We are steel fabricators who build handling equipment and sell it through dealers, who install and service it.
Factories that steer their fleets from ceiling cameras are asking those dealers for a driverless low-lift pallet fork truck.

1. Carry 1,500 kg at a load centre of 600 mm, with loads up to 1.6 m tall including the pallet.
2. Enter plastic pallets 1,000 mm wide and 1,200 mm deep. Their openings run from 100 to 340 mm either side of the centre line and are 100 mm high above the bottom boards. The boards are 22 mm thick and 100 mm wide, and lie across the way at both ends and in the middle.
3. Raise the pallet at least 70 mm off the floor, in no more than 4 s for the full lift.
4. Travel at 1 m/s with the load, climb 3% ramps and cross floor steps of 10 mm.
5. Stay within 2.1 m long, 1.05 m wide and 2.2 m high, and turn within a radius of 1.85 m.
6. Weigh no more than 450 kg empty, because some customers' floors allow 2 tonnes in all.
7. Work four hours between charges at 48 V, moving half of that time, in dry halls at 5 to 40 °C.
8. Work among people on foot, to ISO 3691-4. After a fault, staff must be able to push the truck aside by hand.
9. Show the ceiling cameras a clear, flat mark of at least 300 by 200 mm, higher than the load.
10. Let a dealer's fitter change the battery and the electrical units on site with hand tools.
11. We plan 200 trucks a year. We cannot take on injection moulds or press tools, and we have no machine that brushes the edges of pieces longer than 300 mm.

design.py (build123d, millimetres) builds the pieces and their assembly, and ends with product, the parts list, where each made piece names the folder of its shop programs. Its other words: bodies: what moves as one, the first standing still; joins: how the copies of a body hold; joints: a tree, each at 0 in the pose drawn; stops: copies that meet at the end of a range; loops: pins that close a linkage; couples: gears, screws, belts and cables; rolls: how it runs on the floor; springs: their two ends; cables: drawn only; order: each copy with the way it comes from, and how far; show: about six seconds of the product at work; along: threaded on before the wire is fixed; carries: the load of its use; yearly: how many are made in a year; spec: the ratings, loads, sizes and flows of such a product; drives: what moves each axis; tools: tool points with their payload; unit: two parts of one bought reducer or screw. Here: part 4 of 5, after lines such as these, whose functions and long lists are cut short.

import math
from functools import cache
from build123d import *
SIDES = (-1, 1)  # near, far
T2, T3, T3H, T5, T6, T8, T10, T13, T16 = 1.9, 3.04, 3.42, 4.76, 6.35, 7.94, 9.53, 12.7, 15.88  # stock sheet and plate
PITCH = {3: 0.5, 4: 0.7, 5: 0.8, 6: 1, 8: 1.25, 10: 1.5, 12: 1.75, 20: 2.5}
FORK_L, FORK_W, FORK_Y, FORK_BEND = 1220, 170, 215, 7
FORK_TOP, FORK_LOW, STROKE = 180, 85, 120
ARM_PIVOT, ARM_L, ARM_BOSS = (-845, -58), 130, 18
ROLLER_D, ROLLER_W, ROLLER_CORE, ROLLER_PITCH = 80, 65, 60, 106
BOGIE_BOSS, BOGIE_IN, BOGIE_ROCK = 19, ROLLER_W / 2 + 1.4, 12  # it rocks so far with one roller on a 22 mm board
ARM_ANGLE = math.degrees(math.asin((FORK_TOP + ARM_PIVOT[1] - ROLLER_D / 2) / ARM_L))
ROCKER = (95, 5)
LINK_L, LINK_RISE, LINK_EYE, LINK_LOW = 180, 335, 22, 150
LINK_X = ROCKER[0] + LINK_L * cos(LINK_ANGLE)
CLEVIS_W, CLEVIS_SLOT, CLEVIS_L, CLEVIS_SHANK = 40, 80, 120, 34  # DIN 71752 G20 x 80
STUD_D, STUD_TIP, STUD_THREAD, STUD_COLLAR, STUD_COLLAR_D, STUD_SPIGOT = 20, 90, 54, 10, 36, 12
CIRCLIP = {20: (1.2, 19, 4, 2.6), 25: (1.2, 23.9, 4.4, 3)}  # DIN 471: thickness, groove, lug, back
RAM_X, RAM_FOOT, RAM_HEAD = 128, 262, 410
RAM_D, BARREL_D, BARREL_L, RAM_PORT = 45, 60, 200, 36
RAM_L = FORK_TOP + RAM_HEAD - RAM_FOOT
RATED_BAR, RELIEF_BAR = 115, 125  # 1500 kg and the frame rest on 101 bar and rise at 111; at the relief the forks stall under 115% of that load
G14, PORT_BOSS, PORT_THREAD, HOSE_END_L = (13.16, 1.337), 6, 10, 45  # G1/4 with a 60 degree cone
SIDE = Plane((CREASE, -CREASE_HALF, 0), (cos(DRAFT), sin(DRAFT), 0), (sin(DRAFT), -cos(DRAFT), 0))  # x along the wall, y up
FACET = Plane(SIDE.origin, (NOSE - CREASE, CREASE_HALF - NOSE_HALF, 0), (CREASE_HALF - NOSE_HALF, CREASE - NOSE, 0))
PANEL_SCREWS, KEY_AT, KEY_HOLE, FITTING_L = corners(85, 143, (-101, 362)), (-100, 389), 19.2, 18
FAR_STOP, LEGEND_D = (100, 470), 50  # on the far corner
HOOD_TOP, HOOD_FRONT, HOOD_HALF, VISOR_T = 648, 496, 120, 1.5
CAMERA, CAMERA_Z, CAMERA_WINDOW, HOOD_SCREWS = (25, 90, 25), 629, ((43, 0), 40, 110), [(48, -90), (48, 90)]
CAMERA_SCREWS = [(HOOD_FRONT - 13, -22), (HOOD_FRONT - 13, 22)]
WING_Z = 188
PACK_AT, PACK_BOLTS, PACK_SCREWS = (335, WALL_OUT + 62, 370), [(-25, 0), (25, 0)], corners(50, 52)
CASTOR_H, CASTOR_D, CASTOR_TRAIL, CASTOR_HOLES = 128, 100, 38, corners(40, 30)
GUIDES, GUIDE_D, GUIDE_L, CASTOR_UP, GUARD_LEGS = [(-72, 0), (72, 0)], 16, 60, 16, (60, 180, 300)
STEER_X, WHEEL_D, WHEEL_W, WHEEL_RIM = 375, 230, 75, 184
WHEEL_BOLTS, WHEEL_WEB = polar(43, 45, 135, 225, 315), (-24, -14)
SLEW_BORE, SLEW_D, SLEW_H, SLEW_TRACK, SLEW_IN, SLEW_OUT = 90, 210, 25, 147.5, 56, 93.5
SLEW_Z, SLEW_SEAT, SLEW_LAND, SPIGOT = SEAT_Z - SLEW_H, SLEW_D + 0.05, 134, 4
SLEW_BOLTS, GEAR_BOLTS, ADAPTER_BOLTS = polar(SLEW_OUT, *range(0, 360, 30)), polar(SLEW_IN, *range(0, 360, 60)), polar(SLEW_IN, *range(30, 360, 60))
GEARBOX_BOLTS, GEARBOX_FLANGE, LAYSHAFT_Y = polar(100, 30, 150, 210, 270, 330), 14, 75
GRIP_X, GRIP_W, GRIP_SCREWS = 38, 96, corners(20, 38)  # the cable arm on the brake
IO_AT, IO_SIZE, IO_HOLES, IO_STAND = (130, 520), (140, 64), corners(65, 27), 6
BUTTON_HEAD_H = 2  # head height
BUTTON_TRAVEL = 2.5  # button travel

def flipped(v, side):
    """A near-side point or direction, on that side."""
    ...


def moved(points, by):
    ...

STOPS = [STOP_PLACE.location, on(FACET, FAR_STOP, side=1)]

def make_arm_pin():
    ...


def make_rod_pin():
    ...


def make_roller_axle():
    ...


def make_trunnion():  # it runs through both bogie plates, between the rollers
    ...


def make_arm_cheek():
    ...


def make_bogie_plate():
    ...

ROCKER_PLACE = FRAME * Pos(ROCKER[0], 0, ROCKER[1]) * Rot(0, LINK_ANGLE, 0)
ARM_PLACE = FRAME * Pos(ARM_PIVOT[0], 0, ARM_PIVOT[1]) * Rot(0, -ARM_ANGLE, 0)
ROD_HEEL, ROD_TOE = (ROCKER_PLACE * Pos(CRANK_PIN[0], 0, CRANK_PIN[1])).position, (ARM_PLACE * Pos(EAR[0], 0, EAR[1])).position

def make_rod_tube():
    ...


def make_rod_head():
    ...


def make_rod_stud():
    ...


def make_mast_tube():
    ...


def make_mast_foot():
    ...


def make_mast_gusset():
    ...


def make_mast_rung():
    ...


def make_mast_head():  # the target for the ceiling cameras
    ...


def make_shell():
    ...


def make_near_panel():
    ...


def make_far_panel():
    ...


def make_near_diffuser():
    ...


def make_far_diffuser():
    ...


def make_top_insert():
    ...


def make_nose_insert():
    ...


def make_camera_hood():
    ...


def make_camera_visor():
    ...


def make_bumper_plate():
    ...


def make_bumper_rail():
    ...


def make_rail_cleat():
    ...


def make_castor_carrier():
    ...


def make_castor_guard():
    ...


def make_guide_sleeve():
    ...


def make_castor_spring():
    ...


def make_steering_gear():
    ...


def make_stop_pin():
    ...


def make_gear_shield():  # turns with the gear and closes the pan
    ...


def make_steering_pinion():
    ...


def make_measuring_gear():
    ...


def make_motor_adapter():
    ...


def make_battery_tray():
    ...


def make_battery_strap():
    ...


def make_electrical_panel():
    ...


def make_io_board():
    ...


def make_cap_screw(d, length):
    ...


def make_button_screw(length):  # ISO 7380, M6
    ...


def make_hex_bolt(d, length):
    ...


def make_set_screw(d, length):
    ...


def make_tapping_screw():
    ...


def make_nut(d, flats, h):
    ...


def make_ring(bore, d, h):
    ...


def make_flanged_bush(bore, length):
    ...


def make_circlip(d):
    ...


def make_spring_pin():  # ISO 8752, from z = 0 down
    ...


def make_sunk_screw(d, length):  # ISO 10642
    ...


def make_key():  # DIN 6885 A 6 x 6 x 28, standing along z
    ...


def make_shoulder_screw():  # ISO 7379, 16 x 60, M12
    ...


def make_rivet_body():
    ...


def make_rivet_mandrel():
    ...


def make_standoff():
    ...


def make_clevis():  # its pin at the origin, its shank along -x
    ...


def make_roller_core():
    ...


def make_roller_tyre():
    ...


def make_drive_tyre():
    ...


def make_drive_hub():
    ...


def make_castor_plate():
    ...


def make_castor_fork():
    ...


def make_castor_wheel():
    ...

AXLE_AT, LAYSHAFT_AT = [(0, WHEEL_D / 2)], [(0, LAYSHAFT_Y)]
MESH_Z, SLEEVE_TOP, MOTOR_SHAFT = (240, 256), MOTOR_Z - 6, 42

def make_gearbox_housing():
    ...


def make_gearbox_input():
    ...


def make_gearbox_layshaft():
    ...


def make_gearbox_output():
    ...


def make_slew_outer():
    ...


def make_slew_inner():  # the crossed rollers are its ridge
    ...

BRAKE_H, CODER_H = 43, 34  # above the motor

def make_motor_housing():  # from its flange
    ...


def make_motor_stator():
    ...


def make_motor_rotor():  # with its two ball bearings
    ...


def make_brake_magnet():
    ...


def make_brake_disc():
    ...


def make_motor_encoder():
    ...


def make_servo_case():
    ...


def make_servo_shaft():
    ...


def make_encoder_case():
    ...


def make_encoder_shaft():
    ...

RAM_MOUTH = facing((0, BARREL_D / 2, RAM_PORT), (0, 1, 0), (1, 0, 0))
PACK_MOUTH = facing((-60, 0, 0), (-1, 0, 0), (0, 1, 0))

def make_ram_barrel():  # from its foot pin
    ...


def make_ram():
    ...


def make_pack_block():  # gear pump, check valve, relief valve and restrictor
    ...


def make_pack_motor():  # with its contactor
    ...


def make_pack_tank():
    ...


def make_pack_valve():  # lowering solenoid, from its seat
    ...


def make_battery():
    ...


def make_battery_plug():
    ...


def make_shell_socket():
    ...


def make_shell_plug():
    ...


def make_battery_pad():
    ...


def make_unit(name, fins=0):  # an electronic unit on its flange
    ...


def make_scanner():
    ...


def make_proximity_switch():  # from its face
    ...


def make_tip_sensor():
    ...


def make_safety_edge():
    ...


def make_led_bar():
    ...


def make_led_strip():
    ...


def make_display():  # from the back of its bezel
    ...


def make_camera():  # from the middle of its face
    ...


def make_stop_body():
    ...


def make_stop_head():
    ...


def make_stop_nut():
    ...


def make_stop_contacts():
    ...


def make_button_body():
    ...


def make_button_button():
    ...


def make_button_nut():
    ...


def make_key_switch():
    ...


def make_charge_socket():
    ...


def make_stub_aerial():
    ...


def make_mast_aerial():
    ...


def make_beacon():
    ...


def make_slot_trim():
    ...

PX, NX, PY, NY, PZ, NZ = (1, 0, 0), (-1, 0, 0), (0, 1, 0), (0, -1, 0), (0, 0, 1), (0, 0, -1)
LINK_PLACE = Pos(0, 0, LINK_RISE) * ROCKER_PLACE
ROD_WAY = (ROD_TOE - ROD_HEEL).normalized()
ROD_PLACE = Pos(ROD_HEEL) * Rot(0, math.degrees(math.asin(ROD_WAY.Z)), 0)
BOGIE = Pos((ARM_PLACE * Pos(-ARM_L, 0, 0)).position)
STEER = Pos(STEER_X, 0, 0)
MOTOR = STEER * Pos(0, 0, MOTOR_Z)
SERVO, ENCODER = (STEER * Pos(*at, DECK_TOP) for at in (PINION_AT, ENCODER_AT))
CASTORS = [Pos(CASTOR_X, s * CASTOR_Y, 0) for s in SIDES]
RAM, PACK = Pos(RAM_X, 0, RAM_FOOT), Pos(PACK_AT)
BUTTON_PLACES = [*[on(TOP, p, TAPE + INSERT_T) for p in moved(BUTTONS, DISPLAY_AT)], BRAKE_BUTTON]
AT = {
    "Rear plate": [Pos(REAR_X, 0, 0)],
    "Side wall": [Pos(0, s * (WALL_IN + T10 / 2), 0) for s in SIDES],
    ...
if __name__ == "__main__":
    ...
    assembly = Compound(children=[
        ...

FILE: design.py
        *[place * make_arm_pin() for place in AT["Arm pin"]],  # Arm pin
        *[place * make_button_screw(12) for place in AT["Link pin screw"]],  # Link pin screw
        *[place * make_circlip(25) for place in AT["Upper circlip"]],  # Upper circlip
        *[place * make_circlip(20) for place in AT["Arm circlip"]],  # Arm circlip
        *[place * make_ring(CIRCLIP[20][1], 24, CIRCLIP[20][0]) for place in AT["Clevis ring"]],  # Clevis ring
        *[place * make_clevis() for place in AT["Clevis"]],  # Clevis
        *[place * make_nut(STUD_D, 30, 10) for place in AT["Jam nut"]],  # Jam nut
        *[place * make_rod_stud() for place in AT["Rod stud"]],  # Rod stud
        *[place * make_rod_tube() for place in AT["Rod tube"]],  # Rod tube
        *[place * make_rod_head() for place in AT["Rod head"]],  # Rod head
        *[place * make_ring(16, 18, 20) for place in AT["Rod bush"]],  # Rod bush
        *[place * make_arm_cheek() for place in AT["Arm cheek"]],  # Arm cheek

        *[place * make_flanged_bush(20, 16.5) for place in AT["Arm bush"]],  # Arm bush
        *[place * make_rod_pin() for place in AT["Rod pin"]],  # Rod pin
        *[place * make_spring_pin() for place in AT["Cheek spring pin"]],  # Cheek spring pin
        *[place * make_bogie_plate() for place in AT["Bogie plate"]],  # Bogie plate
        *[place * make_trunnion() for place in AT["Trunnion"]],  # Trunnion
        *[place * make_roller_axle() for place in AT["Roller axle"]],  # Roller axle
        *[place * make_spring_pin() for place in AT["Axle spring pin"]],  # Axle spring pin
        *[place * make_ring(20.1, 28, 1) for place in AT["Roller shim"]],  # Roller shim
        *[place * make_ring(20, 28.6, 14) for place in AT["Bearing inner ring"]],  # Bearing inner ring
        *[place * make_ring(28.8, 47, 14) for place in AT["Bearing outer ring"]],  # Bearing outer ring
        *[place * make_roller_core() for place in AT["Roller core"]],  # Roller core
        *[place * make_roller_tyre() for place in AT["Roller tyre"]],  # Roller tyre
        *[place * make_tip_sensor() for place in AT["Tip sensor"]],  # Tip sensor
        *[place * make_tip_sensor() for place in AT["Pallet sensor"]],  # Pallet sensor
        *[place * make_ram_barrel() for place in AT["Ram barrel"]],  # Ram barrel
        *[place * make_ram() for place in AT["Ram"]],  # Ram
        *[place * make_pack_block() for place in AT["Pump block"]],  # Pump block
        *[place * make_pack_motor() for place in AT["Pump motor"]],  # Pump motor
        *[place * make_pack_tank() for place in AT["Oil tank"]],  # Oil tank
        *[place * make_pack_valve() for place in AT["Lowering valve"]],  # Lowering valve
        *[place * make_cap_screw(6, 20) for place in AT["Pack screw"]],  # Pack screw
        *[place * make_hex_bolt(10, 25) for place in AT["Pack bolt"]],  # Pack bolt
        *[place * make_slew_outer() for place in AT["Slewing outer ring"]],  # Slewing outer ring
        *[place * make_slew_inner() for place in AT["Slewing inner ring"]],  # Slewing inner ring
        *[place * make_cap_screw(8, 25) for place in AT["Slewing screw"]],  # Slewing screw
        *[place * make_steering_gear() for place in AT["Steering gear"]],  # Steering gear
        *[place * make_cap_screw(8, 25) for place in AT["Gear screw"]],  # Gear screw
        *[place * make_stop_pin() for place in AT["Stop pin"]],  # Stop pin
        *[place * make_gear_shield() for place in AT["Gear shield"]],  # Gear shield
        *[place * make_cap_screw(12, 30) for place in AT["Stop screw"]],  # Stop screw
        *[place * make_gearbox_housing() for place in AT["Gearbox housing"]],  # Gearbox housing
        *[place * make_gearbox_input() for place in AT["Gearbox input"]],  # Gearbox input
        *[place * make_gearbox_layshaft() for place in AT["Gearbox layshaft"]],  # Gearbox layshaft
        *[place * make_gearbox_output() for place in AT["Gearbox output"]],  # Gearbox output
        *[place * make_cap_screw(10, 30) for place in AT["Gearbox screw"]],  # Gearbox screw
        *[place * make_drive_hub() for place in AT["Drive hub"]],  # Drive hub
        *[place * make_drive_tyre() for place in AT["Drive tyre"]],  # Drive tyre
        *[place * make_hex_bolt(12, 25) for place in AT["Wheel bolt"]],  # Wheel bolt
        *[place * make_motor_adapter() for place in AT["Motor adapter"]],  # Motor adapter
        *[place * make_cap_screw(8, 35) for place in AT["Adapter screw"]],  # Adapter screw
        *[place * make_motor_housing() for place in AT["Motor housing"]],  # Motor housing
        *[place * make_motor_stator() for place in AT["Motor stator"]],  # Motor stator
        *[place * make_motor_rotor() for place in AT["Motor rotor"]],  # Motor rotor
        *[place * make_brake_magnet() for place in AT["Brake magnet"]],  # Brake magnet
        *[place * make_brake_disc() for place in AT["Brake disc"]],  # Brake disc
        *[place * make_motor_encoder() for place in AT["Motor encoder"]],  # Motor encoder
        *[place * make_cap_screw(8, 25) for place in AT["Motor screw"]],  # Motor screw
        *[place * make_key() for place in AT["Key"]],  # Key
        *[place * make_servo_case() for place in AT["Steering servo case"]],  # Steering servo case
        *[place * make_servo_shaft() for place in AT["Steering servo shaft"]],  # Steering servo shaft
        *[place * make_cap_screw(6, 20) for place in AT["Servo screw"]],  # Servo screw
        *[place * make_steering_pinion() for place in AT["Steering pinion"]],  # Steering pinion
        *[place * make_set_screw(6, 10) for place in AT["Pinion set screw"]],  # Pinion set screw
        *[place * make_encoder_case() for place in AT["Steering encoder case"]],  # Steering encoder case
        *[place * make_encoder_shaft() for place in AT["Steering encoder shaft"]],  # Steering encoder shaft
        *[place * make_cap_screw(5, 16) for place in AT["Encoder screw"]],  # Encoder screw
        *[place * make_measuring_gear() for place in AT["Measuring gear"]],  # Measuring gear
        *[place * make_set_screw(5, 10) for place in AT["Gear set screw"]],  # Gear set screw
        *[place * make_nut(8, 11, 3) for place in AT["Sensor nut"]],  # Sensor nut
        *[place * make_proximity_switch() for place in AT["Proximity switch"]],  # Proximity switch
        *[place * make_nut(12, 18, 6) for place in AT["Switch nut"]],  # Switch nut
        *[place * make_castor_carrier() for place in AT["Castor carrier"]],  # Castor carrier
        *[place * make_castor_guard() for place in AT["Castor guard"]],  # Castor guard
        *[place * make_guide_sleeve() for place in AT["Guide sleeve"]],  # Guide sleeve
        *[place * make_castor_spring() for place in AT["Castor spring"]],  # Castor spring
        *[place * make_shoulder_screw() for place in AT["Guide screw"]],  # Guide screw
        *[place * make_castor_plate() for place in AT["Castor plate"]],  # Castor plate
        *[place * make_castor_fork() for place in AT["Castor fork"]],  # Castor fork
        *[place * make_castor_wheel() for place in AT["Castor wheel"]],  # Castor wheel
        *[place * make_hex_bolt(8, 12) for place in AT["Castor screw"]],  # Castor screw
        *[place * make_battery_tray() for place in AT["Battery tray"]],  # Battery tray
        *[place * make_sunk_screw(5, 12) for place in AT["Tray screw"]],  # Tray screw
        *[place * make_battery() for place in AT["Battery"]],  # Battery
        *[place * make_battery_plug() for place in AT["Battery plug"]],  # Battery plug
        *[place * make_battery_pad() for place in AT["Battery pad"]],  # Battery pad
        *[place * make_battery_strap() for place in AT["Battery strap"]],  # Battery strap
        *[place * make_cap_screw(6, 10) for place in AT["Strap screw"]],  # Strap screw
        *[place * make_electrical_panel() for place in AT["Electrical panel"]],  # Electrical panel
        *[place * make_slot_trim() for place in AT["Slot trim"]],  # Slot trim
        *[place * make_cap_screw(6, 16) for place in AT["Panel foot screw"]],  # Panel foot screw
        *[place * make_unit("Traction drive") for place in AT["Traction drive"]],  # Traction drive
        *[place * make_unit("Steering drive") for place in AT["Steering drive"]],  # Steering drive
        *[place * make_unit("Computer", 12) for place in AT["Computer"]],  # Computer
        *[place * make_unit("Converter", 10) for place in AT["Converter"]],  # Converter
        *[place * make_unit("Fuse block") for place in AT["Fuse block"]],  # Fuse block
        *[place * make_unit("Steering fuse") for place in AT["Steering fuse"]],  # Steering fuse
        *[place * make_unit("Main contactor") for place in AT["Main contactor"]],  # Main contactor
        *[place * make_unit("Main fuse") for place in AT["Main fuse"]],  # Main fuse
        *[place * make_unit("Safety controller") for place in AT["Safety controller"]],  # Safety controller
        *[place * make_unit("Sounder") for place in AT["Sounder"]],  # Sounder
        *[place * make_unit("Precharge unit") for place in AT["Precharge unit"]],  # Precharge unit
        *[place * make_cap_screw(4, 8) for place in AT["Unit screw"]],  # Unit screw
        *[place * make_standoff() for place in AT["Standoff"]],  # Standoff
        *[place * make_io_board() for place in AT["IO board"]],  # IO board
        *[place * make_cap_screw(3, 6) for place in AT["Board screw"]],  # Board screw
        *[place * make_scanner() for place in AT["Scanner"]],  # Scanner
        *[place * make_cap_screw(5, 10) for place in AT["Scanner screw"]],  # Scanner screw
        *[place * make_shell_socket() for place in AT["Shell socket"]],  # Shell socket
        *[place * make_cap_screw(4, 12) for place in AT["Socket screw"]],  # Socket screw
        *[place * make_shell_plug() for place in AT["Shell plug"]],  # Shell plug
        *[place * make_shell() for place in AT["Shell"]],  # Shell
        *[place * make_ring(6.4, 18, 1.6) for place in AT["Nose washer"]],  # Nose washer
        *[place * make_button_screw(12) for place in AT["Nose screw"]],  # Nose screw
        *[place * make_near_panel() for place in AT["Near panel"]],  # Near panel
        *[place * make_far_panel() for place in AT["Far panel"]],  # Far panel
        *[place * make_near_diffuser() for place in AT["Near diffuser"]],  # Near diffuser
        *[place * make_far_diffuser() for place in AT["Far diffuser"]],  # Far diffuser
        *[place * make_ring(6.4, 18, 1.6) for place in AT["Panel washer"]],  # Panel washer
        *[place * make_button_screw(16) for place in AT["Panel screw"]],  # Panel screw
        *[place * make_led_bar() for place in AT["LED bar"]],  # LED bar
        *[place * make_led_strip() for place in AT["LED strip"]],  # LED strip
        *[place * make_key_switch() for place in AT["Key switch"]],  # Key switch
        *[place * make_charge_socket() for place in AT["Charge socket"]],  # Charge socket
        *[place * make_ring(19, 24, 4) for place in AT["Fitting nut"]],  # Fitting nut
        *[place * make_ring(22.3, LEGEND_D, 1) for place in AT["Stop legend"]],  # Stop legend
        *[place * make_stop_body() for place in AT["Stop button body"]],  # Stop button body
        *[place * make_stop_head() for place in AT["Stop button head"]],  # Stop button head
        *[place * make_stop_contacts() for place in AT["Stop button contacts"]],  # Stop button contacts
        *[place * make_stop_nut() for place in AT["Stop button nut"]],  # Stop button nut
        *[place * make_top_insert() for place in AT["Top insert"]],  # Top insert
        *[place * make_display() for place in AT["Display"]],  # Display
        *[place * make_button_body() for place in AT["Push button body"]],  # Push button body
        *[place * make_button_button() for place in AT["Push button head"]],  # Push button head
        *[place * make_button_nut() for place in AT["Push button nut"]],  # Push button nut
        *[place * make_nose_insert() for place in AT["Nose insert"]],  # Nose insert
        *[place * make_camera_hood() for place in AT["Camera hood"]],  # Camera hood
        *[place * make_camera() for place in AT["Camera"]],  # Camera
        *[place * make_cap_screw(3, 8) for place in AT["Camera screw"]],  # Camera screw
        *[place * make_camera_visor() for place in AT["Camera visor"]],  # Camera visor
        *[place * make_tapping_screw() for place in AT["Hood screw"]],  # Hood screw
        *[place * make_stub_aerial() for place in AT["Stub aerial"]],  # Stub aerial
        *[place * make_nut(8, 13, 4) for place in AT["Aerial nut"]],  # Aerial nut
        *[place * make_bumper_plate() for place in AT["Bumper plate"]],  # Bumper plate
        *[place * make_ring(6.4, 12, 1.6) for place in AT["Bumper washer"]],  # Bumper washer
        *[place * make_hex_bolt(6, 16) for place in AT["Bumper bolt"]],  # Bumper bolt
        *[place * make_bumper_rail() for place in AT["Bumper rail"]],  # Bumper rail
        *[place * make_rail_cleat() for place in AT["Rail cleat"]],  # Rail cleat
        *[place * make_button_screw(16) for place in AT["Cleat screw"]],  # Cleat screw
        *[place * make_safety_edge() for place in AT["Safety edge"]],  # Safety edge
        *[place * make_mast_tube() for place in AT["Mast tube"]],  # Mast tube
        *[place * make_mast_foot() for place in AT["Mast foot"]],  # Mast foot
        *[place * make_mast_gusset() for place in AT["Mast gusset"]],  # Mast gusset
        *[place * make_mast_rung() for place in AT["Mast rung"]],  # Mast rung
        *[place * make_mast_head() for place in AT["Mast head"]],  # Mast head
        *[place * make_rivet_body() for place in AT["Mast rivet"]],  # Mast rivet
        *[place * make_rivet_mandrel() for place in AT["Rivet mandrel"]],  # Rivet mandrel
        *[place * make_scanner() for place in AT["Flank scanner"]],  # Flank scanner
        *[place * make_cap_screw(5, 16) for place in AT["Flank screw"]],  # Flank screw
        *[place * make_nut(5, 8, 4.7) for place in AT["Flank nut"]],  # Flank nut
        *[place * make_cap_screw(8, 16) for place in AT["Mast screw"]],  # Mast screw
        *[place * make_mast_aerial() for place in AT["Mast aerial"]],  # Mast aerial
        *[place * make_beacon() for place in AT["Beacon"]],  # Beacon
        *[place * make_cap_screw(3, 8) for place in AT["Beacon screw"]],  # Beacon screw
    ])


def made(material, finish):
    return {"material": material, "finish": finish}


def unit(name, material, finish, grams, threads=()):
    return {"bought": name, "material": material, "finish": finish, "grams": grams, **({"threads": threads} if threads else {})}


def tapped(d, start, end, pitch=None):
    return {"male": False, "d": d, "pitch": pitch or PITCH[d], "from": list(start), "to": list(end)}


def threaded(d, start, end, pitch=None):
    return {**tapped(d, start, end, pitch), "male": True}


S355, ALLOY = "structural steel S355", "alloy steel 42CrMo4"
BLACK, GREY, PANEL, ZINC, STEEL, DARK, BUSH = "#27282b paint", "dark grey paint", "#1d252b paint", "zinc steel", "steel", "blackened steel", "tin-plated steel"
WHITE, BLUE, INSERT, PLASTIC = "#e6e1dc plastic", "#4d6bff plastic", "#3b393c plastic", "black plastic"
SPRING_PIN = "slotted spring pin ISO 8752 4 x 30, heavy duty, 11.24 kN"
ROLLER = "polyurethane load roller 80 x 65 for two 6204 bearings, 460 kg"
CYLINDER = "single-acting hydraulic cylinder, ram 45 x 120, spherical eyes GE 20, 180 bar, with hose-burst valve"
SLEWING = "bolted crossed roller bearing 90 x 210 x 25, static 76.8 kN"
GEARBOX = "helical bevel wheel gearbox 30:1, 450 N m, oil bath"
DRIVE_WHEEL = "polyurethane drive wheel 230 x 75, 1000 kg"
TRACTION_MOTOR = "traction servo motor 48 V 1.5 kW, 3000 rpm, with spring brake 12 N m, self-returning release lever and safety encoder"
SERVO_MOTOR = "servo motor 48 V 200 W, 3000 rpm, with planetary head 40:1"
STEERING_ENCODER = "absolute multi-turn safety encoder 58 mm, 24 V, PL d, shaft 10 with flat"
CASTOR = "swivel castor, top plate 100 x 85, 100 x 32 polyurethane, 150 kg"
STOP_BUTTON = "emergency stop button 22 mm, 40 mm head, twist release, 2 NC"
PUSH_BUTTON = "panel push button 16 mm, momentary, flush, 3 A, lit 24 V"
SCANNER = "safety laser scanner 24 V 6 W, 5 m, 275 degrees, PL d, Ethernet"
LITHIUM = "lithium iron phosphate battery 48 V 40 Ah, with protection, thermistors, CAN, main and charge fuses, contactor and latching touch-proof plug"
RIVET = "steel blind rivet 4.8 x 8, dome, zinc steel, grip 2 to 4"
CONNECTOR = "modular heavy-duty connector, 24 V, 36 poles, USB and coaxial, latching"


def port_thread(mouth):
    return threaded(G14[0], *[(mouth * Pos(0, 0, PORT_BOSS + z)).position for z in (0, PORT_THREAD)], G14[1])


PACK_THREADS = [port_thread(PACK_MOUTH), *[tapped(10, (x, -62, 0), (x, -42, 0)) for x, _ in PACK_BOLTS], *[tapped(6, (*p, -22), (*p, 22)) for p in PACK_SCREWS], tapped(20, (10, 62, 0), (10, 40, 0), 1.5)]
FITTING_THREAD = [threaded(19, (0, 0, 0), (0, 0, -FITTING_L), 1)]

PIECES = {
    "Rear plate": made(S355, GREY),
    "Side wall": made(S355, GREY),
    "Gap guard": made(S355, GREY),
    "Gap apron": made(S355, GREY),
    "Deck ledge": made(S355, GREY),
    "Deck": made(S355, GREY),
    "Deck bolt": {"bought": "ISO4017 M10x25"},
    "Link lug": made(S355, GREY),
    "Foot lug": made(S355, GREY),
    "Wing": made(S355, GREY),
    "Side plate": made(S355, GREY),
    "Nose beam": made(S355, GREY),
    "Scanner bridge": made(S355, GREY),
    "Ram beam": made(S355, GREY),
    "Gear pan": made(S355, GREY),
    "Loop shelf": made(S355, GREY),
    "Harness fence": made(S355, GREY),
    "Fence screw": {"bought": "ISO4762 M6x12"},
    "Cable arm": made("mild steel S235", ZINC),
    "Cable arm screw": {"bought": "ISO4762 M5x12"},
    "Large gland": unit("cable gland M20 x 1.5, cable 7 to 13 mm, nylon", "PA6", "grey plastic", 11, [threaded(20, (0, 0, 0), (0, 0, -8), 1.5)]),
    "Small gland": unit("cable gland M12 x 1.5, cable 3.5 to 7 mm, nylon", "PA6", "grey plastic", 4, [threaded(12, (0, 0, 0), (0, 0, -8), 1.5)]),
    "Wire strip": unit("foam strip 12 x 10", "EPDM foam", "black rubber", 20),
    "Fork channel": made(S355, BLACK),
    "Fork rib": made(S355, BLACK),
    "Fork tip": made(S355, BLACK),
    "Frame wall": made(S355, BLACK),
    "Frame top": made(S355, BLACK),
    "Load rest": made(S355, BLACK),
    "Rest screw": {"bought": "ISO10642 M6x16", "finish": DARK},
    "Frame post": made(S355, BLACK),
    "Heel plate": made(S355, BLACK),
    "Heel web": made(S355, BLACK),
    "Ram lug": made(S355, BLACK),
    "Lift flag": made(S355, BLACK),
    "Rocker pin": made(ALLOY, DARK),
    "Keeper": made(S355, BLACK),
    "Keeper bolt": {"bought": "ISO4017 M10x20"},
    "Keeper screw": {"bought": "ISO4762 M6x12", "finish": DARK},
    "Cable saddle": unit("cable saddle, 10 mm, with M6 insert", "PA6", PLASTIC, 8, [tapped(6, (0, 0, 0), (0, 0, 11))]),
    "Saddle screw": {"bought": "ISO7380 M6x16"},
    "Grommet": unit("push-in grommet with one flange, for a 30 mm hole", "rubber EPDM", "black rubber", 7),
    "Hose grommet": unit("slit push-in grommet for a 12 mm hose, in a 26 mm hole", "rubber NBR", "black rubber", 5),
    "Hose end": unit("swaged hose end DN6 with G1/4 swivel nut", "steel", ZINC, 55, [tapped(G14[0], (0, 0, 0), (0, 0, PORT_THREAD - 1), G14[1])]),
    "Blanking plug": unit("flat push-in blanking plug for a 26 mm hole", "rubber EPDM", "black rubber", 3),
    "Small grommet": unit("push-in grommet with one flange, for an 8 mm hole", "rubber EPDM", "black rubber", 0.5),
    "Crank": made(S355, BLACK),
    "Upper link": made(S355, BLACK),
    "Link hub": made(S355, BLACK),
    "Rocker tie": made(S355, BLACK),
    "Hub bush": unit("flanged composite bush 25 x 28 x 21.5, flange 35", "bronze and PTFE on steel", BUSH, 25),
    "Eye bush": unit("wrapped composite bush 20 x 23 x 15", "bronze and PTFE on steel", BUSH, 12),
    "Thrust washer": unit("composite thrust washer 20 x 36 x 1.5", "bronze and PTFE on steel", BUSH, 8),
    "Crank bush": unit("heavy-duty filament-wound bush 20 x 24 x 15, 140 MPa swinging", "PTFE fibre on glass and epoxy", PLASTIC, 4),
    "Link pin": made(ALLOY, DARK),
    "Clevis pin": made(ALLOY, DARK),
    "Upper pin": made(ALLOY, DARK),
    "Arm pin": made(ALLOY, DARK),
    "Link pin screw": {"bought": "ISO7380 M6x12"},
    "Upper circlip": unit("shaft circlip DIN 471 25 x 1.2, groove 23.9 x 1.3", "spring steel", DARK, 1.9),
    "Arm circlip": unit("shaft circlip DIN 471 20 x 1.2, groove 19 x 1.3", "spring steel", DARK, 1.3),
    "Clevis ring": unit("two-turn spiral retaining ring for a 20 mm shaft, groove 19 x 1.3", "spring steel", DARK, 1.4),
    "Clevis": unit("clevis DIN 71752 G20 x 80, M20", "steel", ZINC, 840, [tapped(STUD_D, (-CLEVIS_L, 0, 0), (-CLEVIS_SLOT, 0, 0))]),
    "Jam nut": {"bought": "ISO4035 M20"},
    "Rod stud": made(S355, ZINC),
    "Rod tube": made(S355, ZINC),
    "Rod head": made(S355, ZINC),
    "Rod bush": unit("wrapped composite bush 16 x 18 x 20", "bronze and PTFE on steel", BUSH, 8),
    "Arm cheek": made(S355, BLACK),
    "Arm bush": unit("flanged composite bush 20 x 23 x 16.5, flange 30", "bronze and PTFE on steel", BUSH, 16),
    "Rod pin": made(ALLOY, DARK),
    "Cheek spring pin": unit(SPRING_PIN, "spring steel", DARK, 1.8),
    "Bogie plate": made(S355, BLACK),
    "Trunnion": made(ALLOY, DARK),
    "Roller axle": made(ALLOY, DARK),
    "Axle spring pin": unit(SPRING_PIN, "spring steel", DARK, 1.8),
    "Roller shim": unit("shim ring DIN 988 20 x 28 x 1", "steel", "steel", 2.4),
    "Bearing inner ring": {"bought": "BEARING 6204"},
    "Bearing outer ring": {"bought": "BEARING 6204"},
    "Roller core": unit(ROLLER, "steel", DARK, 670),
    "Roller tyre": unit(ROLLER, "polyurethane", "#3a3a3c plastic", 170),
    "Tip sensor": unit("photoelectric safety sensor M8, 24 V 20 mA, two self-testing outputs", "stainless steel", DARK, 15, [threaded(8, (0, 0, 0), (0, 0, 32), 1)]),
    "Pallet sensor": unit("photoelectric sensor M8, 24 V 20 mA, range 50 mm", "stainless steel", DARK, 15, [threaded(8, (0, 0, 0), (0, 0, 32), 1)]),
    "Ram barrel": unit(CYLINDER, "steel", BLACK, 1950, [port_thread(RAM_MOUTH)]),
    "Ram": unit(CYLINDER, "steel", "chrome", 2450),
    "Pump block": unit(f"gear pump 3.8 l/min on a valve block with check valve, relief valve sealed at {RELIEF_BAR} bar, lowering restrictor and pressure sensor", "aluminium", "aluminium", 2600, PACK_THREADS),
    "Pump motor": unit("pump motor 48 V 1 kW with its contactor", "steel", BLACK, 6200),
    "Oil tank": unit("oil tank 1 l with filler and breather", "HDPE", "white plastic", 1200),
    "Lowering valve": unit("solenoid cartridge valve 24 V 18 W, normally shut, with manual override, M20 x 1.5", "steel", PLASTIC, 350, [threaded(20, (0, 0, 0), (0, 0, -18), 1.5)]),
    "Pack screw": {"bought": "ISO4762 M6x20"},
    "Pack bolt": {"bought": "ISO4017 M10x25"},
    "Slewing outer ring": unit(SLEWING, "bearing steel", "ground steel", 3041),
    "Slewing inner ring": unit(SLEWING, "bearing steel", "ground steel", 1859, [tapped(8, (*p, 0), (*p, SLEW_H)) for p in GEAR_BOLTS + ADAPTER_BOLTS]),
    "Slewing screw": {"bought": "ISO4762 M8x25"},
    "Steering gear": made("steel C45", STEEL),
    "Gear screw": {"bought": "ISO4762 M8x25"},
    "Stop pin": made(ALLOY, DARK),
    "Gear shield": made("steel DC01", ZINC),
    "Stop screw": {"bought": "ISO4762 M12x30"},
    "Gearbox housing": unit(GEARBOX, "cast iron", "#44505c paint", 13500),
    "Gearbox input": unit(GEARBOX, "steel", "steel", 650),
    "Gearbox layshaft": unit(GEARBOX, "steel", "steel", 1900),
    "Gearbox output": unit(GEARBOX, "steel", "steel", 4300, [tapped(12, (x, WHEEL_WEB[1], z), (x, 4, z)) for x, z in moved(WHEEL_BOLTS, AXLE_AT[0])]),
    "Gearbox screw": {"bought": "ISO4762 M10x30"},
    "Drive hub": unit(DRIVE_WHEEL, "steel", "steel", 4900),
    "Drive tyre": unit(DRIVE_WHEEL, "polyurethane", "#c0281e plastic", 1300),
    "Wheel bolt": {"bought": "ISO4017 M12x25"},
    "Motor adapter": made("aluminium 6061-T6", "aluminium"),
    "Adapter screw": {"bought": "ISO4762 M8x35"},
    "Motor housing": unit(TRACTION_MOTOR, "aluminium", "aluminium", 3000),
    "Motor stator": unit(TRACTION_MOTOR, "steel and copper", "copper", 4300),
    "Motor rotor": unit(TRACTION_MOTOR, "steel", "steel", 2900),
    "Brake magnet": unit(TRACTION_MOTOR, "steel", ZINC, 1500, [tapped(5, (*p, BRAKE_H), (*p, BRAKE_H - 10)) for p in GRIP_SCREWS]),
    "Brake disc": unit(TRACTION_MOTOR, "steel", DARK, 200),
    "Motor encoder": unit(TRACTION_MOTOR, "aluminium", PLASTIC, 220),
    "Motor screw": {"bought": "ISO4762 M8x25"},
    "Key": unit("parallel key DIN 6885 A 6 x 6 x 28", "steel", "steel", 7.5),
    "Steering servo case": unit(SERVO_MOTOR, "steel", BLACK, 3600),
    "Steering servo shaft": unit(SERVO_MOTOR, "steel", "steel", 350),
    "Servo screw": {"bought": "ISO4762 M6x20"},
    "Steering pinion": made(ALLOY, STEEL),
    "Pinion set screw": {"bought": "ISO4026 M6x10"},
    "Steering encoder case": unit(STEERING_ENCODER, "aluminium", "aluminium", 380),
    "Steering encoder shaft": unit(STEERING_ENCODER, "stainless steel", "steel", 70),
    "Encoder screw": {"bought": "ISO4762 M5x16"},
    "Measuring gear": made("steel C45", DARK),
    "Gear set screw": {"bought": "ISO4026 M5x10"},
    "Sensor nut": unit("lock nut M8 x 1 for sensors, 11 across flats", "brass", "nickel", 1.4, [tapped(8, (0, 0, 0), (0, 0, 3), 1)]),
    "Proximity switch": unit("inductive proximity switch M12, flush, range 4 mm (3.2 assured), 24 V 10 mA", "brass", "nickel", 25, [threaded(12, (0, 0, 0), (0, 0, 42), 1)]),
    "Switch nut": {"bought": "ISO4035 M12x1"},
    "Castor carrier": made(S355, ZINC),
    "Castor guard": made("mild steel S235", ZINC),
    "Guide sleeve": made("phosphor bronze", "bronze"),
    "Castor spring": made("spring steel", DARK),
    "Guide screw": unit("shoulder screw 16 x 60, M12, ISO 7379, 12.9", "alloy steel 12.9", DARK, 145, [threaded(12, (0, 0, -3.5), (0, 0, -18))]),
    "Castor plate": unit(CASTOR, "zinc steel", ZINC, 295),
    "Castor fork": unit(CASTOR, "zinc steel", ZINC, 304),
    "Castor wheel": unit(CASTOR, "polyurethane", "#3a3a3c plastic", 198),
    "Castor screw": {"bought": "ISO4017 M8x12"},
    "Battery tray": made("mild steel S235", ZINC),
    "Tray screw": {"bought": "ISO10642 M5x12"},
    "Battery": unit(LITHIUM, "steel case", "#2f5f9e paint", 22000),
    "Battery plug": unit(LITHIUM, "PA6", "#c0281e plastic", 220),
    "Battery pad": unit("self-adhesive foam strip 28 x 5", "EPDM foam", "black rubber", 4),
    "Battery strap": made("mild steel S235", ZINC),
    "Strap screw": {"bought": "ISO4762 M6x10"},
    "Electrical panel": made("aluminium 5052-H32", "aluminium"),
    "Slot trim": unit("push-on edge trim, cut to length", "rubber EPDM", "black rubber", 5),
    "Panel foot screw": {"bought": "ISO4762 M6x16"},
    "Traction drive": unit("servo drive 48 V, 40 A, 100 A peak, 24 V logic supply, CANopen, safe torque off", "aluminium", PLASTIC, 1300),
    "Steering drive": unit("servo drive 48 V, 8 A, 20 A peak, 24 V logic supply, CANopen, safe torque off", "aluminium", PLASTIC, 450),
    "Computer": unit("fanless computer 24 V 25 W, Wi-Fi, Ethernet, CAN, USB", "aluminium", "aluminium", 1100),
    "Converter": unit("DC/DC converter 48 V to 24 V, 240 W", "aluminium", "aluminium", 300),
    "Fuse block": unit("fuse block 24 V, six blade fuses 2 to 5 A", "PA6", PLASTIC, 120),
    "Steering fuse": unit("fuse holder with fuse 15 A, 58 V", "PA6", PLASTIC, 30),
    "Main contactor": unit("contactor 48 V 150 A, 24 V coil, mirror contact", "PA6", PLASTIC, 450),
    "Main fuse": unit("fuse holder with fuses 100 A and 10 A and a minus bar, 58 V", "PA6", "#c0281e plastic", 110),
    "Safety controller": unit("safety controller 24 V 6 W, PL d, speed and steering monitor, radio stop, Ethernet, safe outputs 2 A, two-channel safe brake output 24 V 2 A", "PC", "yellow plastic", 480),
    "Sounder": unit("sounder 24 V 2 W, 90 dB", "ABS", PLASTIC, 90),
    "Precharge unit": unit("precharge relay with resistor 22 ohm 25 W, 58 V, 24 V coil", "aluminium", "aluminium", 70),
    "Unit screw": {"bought": "ISO4762 M4x8"},
    "Standoff": unit("hexagon standoff M3 x 6, male and female, brass", "brass", "brass", 1.3, [tapped(3, (0, 0, IO_STAND), (0, 0, 1)), threaded(3, (0, 0, 0), (0, 0, -4.5))]),
    "IO board": made("FR4", "green plastic"),
    "Board screw": {"bought": "ISO4762 M3x6"},
    "Scanner": unit(SCANNER, "aluminium", "yellow paint", 550),
    "Scanner screw": {"bought": "ISO4762 M5x10"},
    "Shell socket": unit(CONNECTOR, "aluminium", "grey paint", 110),
    "Socket screw": {"bought": "ISO4762 M4x12"},
    "Shell plug": unit(CONNECTOR, "aluminium", "grey paint", 160),
    "Shell": made("ABS", WHITE),
    "Nose washer": unit("large washer ISO7093 M6, 18 x 1.6", "steel", ZINC, 2.8),
    "Nose screw": {"bought": "ISO7380 M6x12"},
    "Near panel": made("steel DC01", PANEL),
    "Far panel": made("steel DC01", PANEL),
    "Near diffuser": made("acrylic", BLUE),
    "Far diffuser": made("acrylic", BLUE),
    "Panel washer": unit("large washer ISO7093 M6, 18 x 1.6, blackened", "steel", DARK, 2.8),
    "Panel screw": {"bought": "ISO7380 M6x16", "finish": DARK},
    "LED bar": unit("LED strip, blue, 24 V 1.5 W, 10 x 150", "PVC", BLUE, 5),
    "LED strip": unit("LED strip that bends sideways, blue, 24 V 7 W, 10 x 750", "PVC", BLUE, 25),
    "Key switch": unit("key switch 19 mm, 48 V 2 A", "zinc", "chrome", 35, FITTING_THREAD),
    "Charge socket": unit("charge socket 19 mm, 3 poles, 58 V 20 A", "zinc", "chrome", 30, FITTING_THREAD),
    "Fitting nut": unit("knurled ring nut M19 x 1", "brass", "nickel", 5, [tapped(19, (0, 0, 0), (0, 0, 4), 1)]),
    "Stop legend": unit("yellow disc 50 mm for a 22 mm stop button", "PA6", "yellow plastic", 3),
    "Stop button body": unit(STOP_BUTTON, "PA6", PLASTIC, 14, [threaded(22, (0, 0, -13), (0, 0, -0.5), 1.5)]),
    "Stop button head": unit(STOP_BUTTON, "PA6", "red plastic", 14),
    "Stop button contacts": unit(STOP_BUTTON, "PA6", "grey plastic", 28),
    "Stop button nut": unit(STOP_BUTTON, "PA6", "grey plastic", 4, [tapped(22, (0, 0, -8), (0, 0, -2), 1.5)]),
    "Top insert": made("acrylic", INSERT),
    "Display": unit("touch display 7 inch, 24 V 5 W", "glass", "#85818a plastic", 380),
    "Push button body": unit(PUSH_BUTTON, "stainless steel 304", DARK, 13.7, [threaded(16, (0, 0, 0), (0, 0, -15), 1)]),
    "Push button head": unit(PUSH_BUTTON, "stainless steel 304", DARK, 2.3),
    "Push button nut": unit(PUSH_BUTTON, "nickel brass", "nickel", 2.4, [tapped(16, (0, 0, -2), (0, 0, -5), 1)]),
    "Nose insert": made("acrylic", INSERT),
    "Camera hood": made("PETG", PLASTIC),
    "Camera": unit("stereo depth camera, USB 5 V 3 W", "aluminium", INSERT, 75, [tapped(3, (*p, CAMERA[2] / 2), (*p, CAMERA[2] / 2 - 6)) for p in moved(CAMERA_SCREWS, (1 - HOOD_FRONT, 0))]),
    "Camera screw": {"bought": "ISO4762 M3x8"},
    "Camera visor": made("ABS", WHITE),
    "Hood screw": {"bought": "TAPPING 3.5x13"},
    "Stub aerial": unit("stub aerial, hinged, for the radio stop", "TPU", PLASTIC, 12, [threaded(8, (0, 0, 0), (0, 0, -14), 1)]),
    "Aerial nut": {"bought": "ISO4035 M8x1"},
    "Bumper plate": made(S355, ZINC),
    "Bumper washer": {"bought": "ISO7089 M6"},
    "Bumper bolt": {"bought": "ISO4017 M6x16"},
    "Bumper rail": made("mild steel S235", BLACK),
    "Rail cleat": made(S355, BLACK),
    "Cleat screw": {"bought": "ISO7380 M6x16", "finish": DARK},
    "Safety edge": unit("switching safety edge 16 x 30, two channels, self-adhesive", "rubber EPDM", "black rubber", 420),
    "Mast tube": made(S355, BLACK),
    "Mast foot": made(S355, BLACK),
    "Mast gusset": made(S355, BLACK),
    "Mast rung": made(S355, BLACK),
    "Mast head": made(S355, BLACK),
    "Mast rivet": {**unit(RIVET, "mild steel", ZINC, 1.51), "set": True},
    "Rivet mandrel": unit(RIVET, "mild steel", ZINC, 0.54),
    "Flank scanner": unit(SCANNER, "aluminium", "yellow paint", 550),
    "Flank screw": {"bought": "ISO4762 M5x16"},
    "Flank nut": {"bought": "ISO4032 M5"},
    "Mast screw": {"bought": "ISO4762 M8x16", "finish": DARK},
    "Mast aerial": unit("Wi-Fi rod aerial, 150 mm", "TPU", PLASTIC, 30, [threaded(8, (0, 0, 0), (0, 0, -T6 - 4), 1)]),
    "Beacon": unit("LED beacon 24 V 3 W, amber", "PC", "#f0a020 plastic", 90),
    "Beacon screw": {"bought": "ISO4762 M3x8"},
}
for name, piece in PIECES.items():
    if "bought" not in piece:
        piece["folder"] = name.lower().replace(" ", "_")


def c(name, *numbers):
    """Copies by number, or all of them."""
    return [f"{name}-{n}" for n in numbers or range(1, len(AT[name]) + 1)]


def every(*names):
    return [copy for name in names for copy in c(name)]


def share(k, parts, *names):
    """The k-th of so many equal runs of each piece's copies: a side of two, a roller of four."""
    return [copy for name in names for copy in c(name)[k * len(AT[name]) // parts : (k + 1) * len(AT[name]) // parts]]


def joined(kind, firsts, seconds):
    """Pairs in step; the shorter list is spread over the longer."""
    count = max(len(firsts), len(seconds))
    return [[firsts[k * len(firsts) // count], seconds[k * len(seconds) // count], kind] for k in range(count)]


def put(copies, way=None, travel=0):
    return {"put": copies, **({"from": list(way), "travel": travel} if way else {})}


def along(copies, *path):
    return {"put": copies, "path": list(path)}


def axial(name, *numbers, travel=60, way=1):
    """Each copy along its own axis; those that come the same way go in together."""
    steps = {}
    for copy in c(name, *numbers):
        axis = AT[name][int(copy.rpartition("-")[2]) - 1].z_axis.direction * way
        steps.setdefault(tuple(round(v, 5) + 0 for v in axis), []).append(copy)
    return [put(copies, axis, travel) for axis, copies in steps.items()]


def group(name, *steps):
    return {"group": name, "steps": list(steps)}


def hinge(name, on_body, moves, place, axis=(0, 1, 0), **more):
    return {"name": name, "type": "hinge", "on": on_body, "moves": moves, "at": list(place.position), "axis": list(axis), **more}


def slide(name, on_body, moves, place, axis, span, **more):
    return {**hinge(name, on_body, moves, place, axis), "type": "slide", "range": span, **more}


HANDS = list(enumerate(("near", "far")))
BUTTON_NAMES = ("reset button", "start button", "brake release button")
OUT, IN = (NY, PY), (PY, NY)


def fork_y(k):
    return Pos(0, SIDES[k] * FORK_Y, 0)


def linkage(top):
    """With the forks' top at that height: the ram's travel, and the turn that keeps a bogie level."""
    reach = math.sqrt(LINK_L**2 - (top + ROCKER[1] - LINK_LOW) ** 2)
    ram = math.hypot(LINK_X - ROCKER[0] - reach, top + RAM_HEAD - RAM_FOOT) - RAM_L
    return round(ram, 2), round(math.degrees(math.asin((top + ARM_PIVOT[1] - ROLLER_D / 2) / ARM_L)) - ARM_ANGLE, 2)


def lift_to(top):
    ram, turn = linkage(top)
    return {"lift": ram, "near bogie": turn, "far bogie": turn}


BOGIE_RANGE = [linkage(FORK_LOW)[1] - BOGIE_ROCK, linkage(FORK_LOW + STROKE)[1] + BOGIE_ROCK]
BODIES = {
    "chassis": [],
    "fork frame": every("Fork channel", "Fork rib", "Fork tip", "Frame wall", "Frame top", "Load rest", "Frame post", "Heel plate", "Heel web", "Ram lug", "Lift flag", "Rocker pin", "Keeper", "Keeper bolt", "Keeper screw",
                        "Cable saddle", "Saddle screw", "Small grommet", "Wire strip", "Upper pin", "Upper circlip", "Arm pin", "Arm circlip", "Tip sensor", "Sensor nut", "Mast tube", "Mast foot", "Mast gusset", "Mast rung", "Mast head",
                        "Mast screw", "Mast rivet", "Rivet mandrel", "Mast aerial", "Beacon", "Beacon screw", "Flank scanner", "Flank screw", "Flank nut", "Pallet sensor", "Rest screw", "Blanking plug")
                  + c("Link pin", 6) + c("Link pin screw", 6),
    "rocker": every("Crank", "Rocker tie", "Crank bush") + c("Link hub", 1, 3) + c("Hub bush", 1, 2, 5, 6) + c("Eye bush", 1, 3) + c("Thrust washer", 1, 2, 5, 6),
    "ram barrel": c("Ram barrel") + c("Hose end", 1),
    "ram": c("Ram"),
    "drive unit": every("Slewing inner ring", "Steering gear", "Gear screw", "Stop pin", "Gear shield", "Gearbox housing", "Gearbox screw", "Motor adapter", "Adapter screw", "Motor housing", "Motor stator",
                        "Brake magnet", "Motor encoder", "Motor screw", "Cable arm", "Cable arm screw") + c("Large gland", 2) + c("Small gland", 3, 4),
    "drive wheel": every("Gearbox output", "Drive hub", "Drive tyre", "Wheel bolt"),
    "layshaft": c("Gearbox layshaft"),
    "traction rotor": every("Motor rotor", "Brake disc", "Gearbox input") + c("Key", 1),
    "pinion": every("Steering servo shaft", "Steering pinion", "Pinion set screw") + c("Key", 2),
    "measuring gear": every("Steering encoder shaft", "Measuring gear", "Gear set screw"),
}
JOINTS = [
    hinge("rocker", "chassis", "rocker", Pos(LINK_X, 0, LINK_LOW)),
    hinge("frame pivot", "rocker", "fork frame", ROCKER_PLACE),
    hinge("ram foot", "chassis", "ram barrel", RAM),
    slide("lift", "ram barrel", "ram", RAM * Pos(0, 0, BARREL_L), PZ, [linkage(FORK_LOW)[0], linkage(FORK_LOW + STROKE)[0]]),
    hinge("steering", "chassis", "drive unit", STEER * Pos(0, 0, SLEW_Z + SLEW_H / 2), PZ, range=[-90, 90]),
    hinge("traction", "drive unit", "drive wheel", STEER * Pos(0, 0, WHEEL_D / 2)),
    hinge("layshaft", "drive unit", "layshaft", STEER * Pos(0, LAYSHAFT_Y, MESH_Z[0]), PZ),
    hinge("traction rotor", "drive unit", "traction rotor", MOTOR, PZ),
    hinge("pinion", "chassis", "pinion", SERVO, PZ),
    hinge("measuring gear", "chassis", "measuring gear", ENCODER, PZ),
]
LOOPS = [{"between": ["ram", "fork frame"], "at": [RAM_X, 0, RAM_FOOT + RAM_L], "axis": PY}]
STOPS_MET, SPRINGS, WHEELS = [], [], [["traction", "Drive tyre-1"]]

for k, hand in HANDS:
    BODIES |= {
        f"{hand} upper link": c("Upper link", k + 1) + c("Link hub", 2 * k + 2) + c("Hub bush", 4 * k + 3, 4 * k + 4) + c("Eye bush", 2 * k + 2) + c("Thrust washer", 4 * k + 3, 4 * k + 4),
        f"{hand} rod": share(k, 2, "Clevis", "Jam nut", "Rod stud", "Rod tube", "Rod head", "Rod bush", "Clevis pin", "Clevis ring"),
        f"{hand} arm": share(k, 2, "Arm cheek", "Arm bush", "Rod pin", "Cheek spring pin"),
        f"{hand} bogie": share(k, 2, "Bogie plate", "Trunnion", "Roller axle", "Axle spring pin", "Roller shim", "Bearing inner ring"),
        f"{hand} castor carrier": share(k, 2, "Castor carrier", "Castor guard", "Guide sleeve", "Castor plate", "Castor screw"),
        f"{hand} castor fork": c("Castor fork", k + 1),
        f"{hand} castor wheel": c("Castor wheel", k + 1),
        f"{hand} stop button": c("Stop button head", k + 1),
    }
    JOINTS += [
        hinge(f"{hand} upper link", "chassis", f"{hand} upper link", fork_y(k) * Pos(LINK_X, 0, LINK_LOW + LINK_RISE)),
        hinge(f"{hand} rod", "rocker", f"{hand} rod", fork_y(k) * ROD_PLACE),
        hinge(f"{hand} arm", "fork frame", f"{hand} arm", fork_y(k) * ARM_PLACE),
        hinge(f"{hand} bogie", f"{hand} arm", f"{hand} bogie", fork_y(k) * BOGIE, range=BOGIE_RANGE, holds_by="load"),  # the floor under both rollers keeps it level and ends its travel
        slide(f"{hand} castor spring", "chassis", f"{hand} castor carrier", CASTORS[k] * Pos(0, 0, CASTOR_H), PZ, [0, CASTOR_UP]),
        hinge(f"{hand} castor swivel", f"{hand} castor carrier", f"{hand} castor fork", CASTORS[k] * Pos(0, 0, CASTOR_H - 10), PZ),
        hinge(f"{hand} castor wheel", f"{hand} castor fork", f"{hand} castor wheel", CASTORS[k] * Pos(-CASTOR_TRAIL, 0, CASTOR_D / 2)),
        slide(f"{hand} stop button", "chassis", f"{hand} stop button", STOPS[k] * Pos(0, 0, 40), -STOPS[k].z_axis.direction, [0, 5], holds_by=share(k, 2, "Stop button head", "Stop button body")),
    ]
    LOOPS += [{"between": [f"{hand} upper link", "fork frame"], "at": list((fork_y(k) * LINK_PLACE).position), "axis": PY},
              {"between": [f"{hand} rod", f"{hand} arm"], "at": list((fork_y(k) * Pos(ROD_TOE)).position), "axis": PY}]
    STOPS_MET += [{"joint": f"{hand} castor spring", "at": CASTOR_UP, "between": c("Guide sleeve", 2 * k + 1) + c("Wing", k + 1)},
                  {"joint": f"{hand} castor spring", "at": 0, "between": c("Guide sleeve", 2 * k + 1) + c("Guide screw", 2 * k + 1)}]
    for n in (2 * k, 2 * k + 1):
        x, y, z = AT["Castor spring"][n].position
        SPRINGS += [{"copy": f"Castor spring-{n + 1}", "from": [f"{hand} castor carrier", [x, y, z]], "to": ["chassis", [x, y, WING_Z]]}]
        BODIES[f"roller {n + 1}"] = share(n, 4, "Roller core", "Roller tyre", "Bearing outer ring")
        JOINTS += [hinge(f"roller {n + 1}", f"{hand} bogie", f"roller {n + 1}", AT["Roller core"][n])]
        WHEELS += [[f"roller {n + 1}", f"Roller tyre-{n + 1}"]]
    WHEELS += [[f"{hand} castor wheel", f"Castor wheel-{k + 1}"]]
for name, head, place in zip(BUTTON_NAMES, c("Push button head"), BUTTON_PLACES):
    BODIES[name] = [head]
    JOINTS += [slide(name, "chassis", name, place * Pos(0, 0, BUTTON_HEAD_H), -place.z_axis.direction, [0, BUTTON_TRAVEL])]

# Every screw and nut in metal goes in with medium threadlocker; gears and castor guides are greased.
# Welds are MAG fillets whose beads are not drawn; glue is acrylic transfer tape, contact adhesive on the wire strips, and epoxy on the thrust washers' steel backs
# Wrapped bushes and spring pins are sold oversize and drawn as fitted; grommets, plugs and edge trim hold by a second lip
JOINS = [
    *joined("weld", c("Rear plate"), every("Side wall", "Deck ledge", "Link lug", "Foot lug", "Wing", "Side plate", "Ram beam", "Loop shelf", "Gap guard", "Gap apron")),
    *[[wall, other, "weld"] for wall in c("Side wall") for other in every("Ram beam", "Gear pan", "Deck ledge", "Nose beam", "Scanner bridge")], ["Gear pan-1", "Ram beam-1", "weld"],
    *joined("weld", c("Side wall"), c("Wing")), *joined("weld", c("Wing"), c("Side plate")), *joined("weld", c("Gap guard"), c("Gap apron")),
    *joined("weld", c("Fork channel"), c("Fork rib")), *joined("weld", c("Fork channel"), c("Fork tip")),
    *joined("weld", c("Frame wall"), every("Fork channel", "Fork rib", "Frame post", "Heel plate", "Heel web", "Ram lug", "Frame top")),
    *joined("weld", c("Heel plate"), c("Frame post", 2, 3) + c("Ram lug")), *joined("weld", c("Heel web"), c("Frame post")),
    *joined("weld", c("Frame top"), every("Frame post", "Ram lug")), ["Lift flag-1", "Frame post-2", "weld"],
    *joined("weld", c("Crank"), c("Link hub", 1, 3)), *joined("weld", c("Upper link"), c("Link hub", 2, 4)), *joined("weld", c("Crank"), c("Rocker tie")),
    *joined("weld", c("Rod tube"), c("Rod stud")), *joined("weld", c("Rod tube"), c("Rod head")), *joined("weld", c("Castor carrier"), c("Castor guard")),
    *joined("weld", c("Mast tube"), c("Mast foot")), *joined("weld", c("Mast tube"), c("Mast gusset")), *joined("weld", c("Mast foot"), c("Mast gusset")),
    *[[tube, other, "weld"] for tube in c("Mast tube") for other in every("Mast rung", "Mast head")], *joined("weld", c("Bumper rail"), c("Rail cleat")),
    *joined("press", c("Link hub"), c("Hub bush")), *joined("press", c("Crank"), c("Eye bush", 1, 3)), *joined("press", c("Upper link"), c("Eye bush", 2, 4)),
    *joined("press", c("Crank"), c("Crank bush")), *joined("press", c("Rod head"), c("Rod bush")), *joined("press", c("Arm cheek"), c("Arm bush")),
    *joined("press", c("Arm cheek"), c("Cheek spring pin")), *joined("press", c("Rod pin"), c("Cheek spring pin")),
    *[join for k in (0, 1) for join in joined("press", share(k, 2, "Bogie plate") * 3, share(k, 2, "Axle spring pin"))],
    *[join for k in (0, 1) for join in joined("press", c("Roller axle", 2 * k + 1) + c("Trunnion", k + 1) + c("Roller axle", 2 * k + 2), share(k, 2, "Axle spring pin"))],
    *joined("press", c("Roller core"), c("Bearing outer ring")), *joined("press", c("Castor carrier"), c("Guide sleeve")), ["Steering gear-1", "Stop pin-1", "press"],
    *joined("press", c("Rear plate"), c("Grommet")), *joined("press", c("Frame wall", 1, 1) + c("Mast tube") * 2, c("Small grommet")),
    ["Rear plate-1", "Hose grommet-1", "press"], *joined("press", c("Frame wall"), c("Blanking plug")),
    *joined("glue", c("Crank"), c("Thrust washer", 1, 2, 5, 6)), *joined("glue", c("Upper link"), c("Thrust washer", 3, 4, 7, 8)),
    *joined("stake", c("Mast tube"), c("Mast rivet")), *joined("crimp", c("Mast rivet"), c("Rivet mandrel")),
    *joined("press", c("Electrical panel"), c("Slot trim")), *joined("glue", c("Fork rib", 1, 4), c("Wire strip")), ["Battery strap-1", "Battery pad-1", "glue"],
    *joined("press", every("Motor rotor", "Steering servo shaft"), c("Key")),
    *joined("press", c("Frame post", 2, 3), c("Upper pin")), *joined("press", c("Fork rib", 1, 4), c("Arm pin")),
    *[join for pin in ("Upper", "Arm") for join in joined("snap", c(f"{pin} pin"), c(f"{pin} circlip"))], *joined("snap", c("Clevis pin"), c("Clevis ring")),
    *joined("glue", c("Shell"), every("Near diffuser", "Far diffuser", "Top insert", "Nose insert")), ["Top insert-1", "Display-1", "glue"], ["Camera hood-1", "Camera visor-1", "glue"],
    *joined("glue", every("Near diffuser", "Far diffuser"), c("LED bar")), *joined("glue", every("Near diffuser", "Far diffuser"), c("LED strip")), ["Bumper rail-1", "Safety edge-1", "glue"],
]


def fork_steps(k):
    return group(f"fork {k + 1}", put(c("Fork channel", k + 1)), put(share(k, 2, "Fork rib"), NZ, 100), put(c("Fork tip", k + 1), NX, 50))


def bogie_steps(k):
    """Rollers on their axles, and the trunnion, between two plates."""
    steps = []
    for n in (2 * k, 2 * k + 1):
        steps += [group(f"roller {n + 1}", put(share(n, 4, "Roller core", "Roller tyre")),
                        *[put(c("Bearing inner ring", 2 * n + 1 + j) + c("Bearing outer ring", 2 * n + 1 + j), OUT[j], 40) for j in (0, 1)],
                        put(c("Roller axle", n + 1), PY, 100), *[put(c("Roller shim", 2 * n + 1 + j), OUT[j], 20) for j in (0, 1)])]
    return [*steps, group(f"bogie {k + 1}", put(c("Bogie plate", 2 * k + 1)), *[put([f"@roller {2 * k + j}"], PY, 100) for j in (1, 2)], put(c("Trunnion", k + 1), PY, 130),
                          put(c("Bogie plate", 2 * k + 2), PY, 40), put(share(k, 2, "Axle spring pin"), PZ, 60))]


def arm_steps(k):
    """The push rod, then the cheeks that close round rod and bogie."""
    rod = group(f"rod {k + 1}", put(c("Rod tube", k + 1)), put(c("Rod head", k + 1), ROD_WAY, 40), put(c("Rod stud", k + 1), -ROD_WAY, 30),
                *[put(c("Rod bush", 2 * k + j + 1), OUT[j], 40) for j in (0, 1)], put(c("Jam nut", k + 1), -ROD_WAY, 60), put(c("Clevis", k + 1), -ROD_WAY, 60))
    cheeks = [group(f"cheek {2 * k + j + 1}", put(c("Arm cheek", 2 * k + j + 1)), put(c("Arm bush", 4 * k + 2 * j + 1), OUT[j], 30), put(c("Arm bush", 4 * k + 2 * j + 2), IN[j], 30)) for j in (0, 1)]
    return [rod, *bogie_steps(k), *cheeks,
            group(f"leg {k + 1}", put([f"@rod {k + 1}"]), put(c("Rod pin", k + 1), PY, 130), put([f"@cheek {2 * k + 1}"], NY, 40), put([f"@bogie {k + 1}"], PY, 140),
                  put([f"@cheek {2 * k + 2}"], PY, 40), *axial("Cheek spring pin", 2 * k + 1, 2 * k + 2))]


def castor_steps(k):
    return [group(f"castor {k + 1}", put(c("Castor carrier", k + 1)), put(c("Castor guard", k + 1), NZ, 140), put(share(k, 2, "Guide sleeve"), PZ, 30), put(share(k, 2, "Castor spring"), PZ, 60)),
            put([f"@castor {k + 1}"], NZ, 200), put(share(k, 2, "Guide screw"), NZ, 200), put(share(k, 2, "Castor plate", "Castor fork", "Castor wheel"), NZ, 140),
            *[along(c("Castor screw", 4 * k + 1 + j, 4 * k + 3 + j), (0, 0, -14), (0, 25 * SIDES[j], 0), (0, 0, -130)) for j in (0, 1)]]


def side_steps(k):
    """A side panel with its key switch or charge socket; it comes square onto the corner, over the stop button, and then in."""
    out, ahead, corner, hand = *[flipped(way, SIDES[k]) for way in (SIDE.z_dir, SIDE.x_dir, FACET.z_dir)], ("Near", "Far")[k]
    return [group(f"{hand} side", put(c(f"{hand} panel")), put(c(("Key switch", "Charge socket")[k]), out, 40), put(c("Fitting nut", k + 1), -out, 40)),
            along([f"@{hand} side"], list(out * 17), list(ahead * 14), list(corner * 200)), put(share(k, 2, "Panel washer"), out, 30), put(share(k, 2, "Panel screw"), out, 30)]


def light_steps(k):
    side, facet, hand = flipped(SIDE.z_dir, SIDES[k]), flipped(FACET.z_dir, SIDES[k]), ("Near", "Far")[k]
    return [group(f"{hand} light", put(c(f"{hand} diffuser")), put(share(k, 2, "LED bar"), -side, 30), put(c("LED strip", k + 1), -facet, 30)), put([f"@{hand} light"], (side + facet).normalized(), 200)]


ORDER = [
    put(c("Rear plate")), put(c("Link lug"), PX, 100), put(c("Foot lug"), NX, 100), put(c("Gap apron"), NX, 50), put(c("Gap guard"), NX, 50), put(c("Loop shelf"), PX, 100), put(c("Deck ledge"), PX, 400),
    *[put(c("Side wall", k + 1), OUT[k], 250) for k in (0, 1)], put(c("Ram beam"), PX, 400), put(c("Gear pan"), PX, 400),
    *[put(c("Wing", k + 1), PX, 450) for k in (0, 1)], *[put(c("Side plate", k + 1), OUT[k], 50) for k in (0, 1)], put(c("Scanner bridge"), PX, 100), put(c("Nose beam"), PX, 120),
    *axial("Hose grommet", travel=80), put(every("Ram barrel", "Ram"), NX, 100), *axial("Link pin", 5), *axial("Link pin screw", 5), *axial("Hose end", 1),
    fork_steps(0), fork_steps(1),
    group("rocker", put(c("Rocker tie")), *[put(c("Crank", k + 1), OUT[k], 30) for k in (0, 1)], *[put(c("Link hub", 2 * k + 1), OUT[k], 130) for k in (0, 1)],
          *axial("Hub bush", 1, 2, 5, 6), put(c("Eye bush", 1, 3) + c("Crank bush"), NY, 40), *axial("Thrust washer", 1, 2, 5, 6)),
    *[group(f"link {k + 1}", put(c("Upper link", k + 1)), put(c("Link hub", 2 * k + 2), PY, 130), *axial("Hub bush", 4 * k + 3, 4 * k + 4), put(c("Eye bush", 2 * k + 2), NY, 40),
            *axial("Thrust washer", 4 * k + 3, 4 * k + 4)) for k in (0, 1)],
    *arm_steps(0), *arm_steps(1),
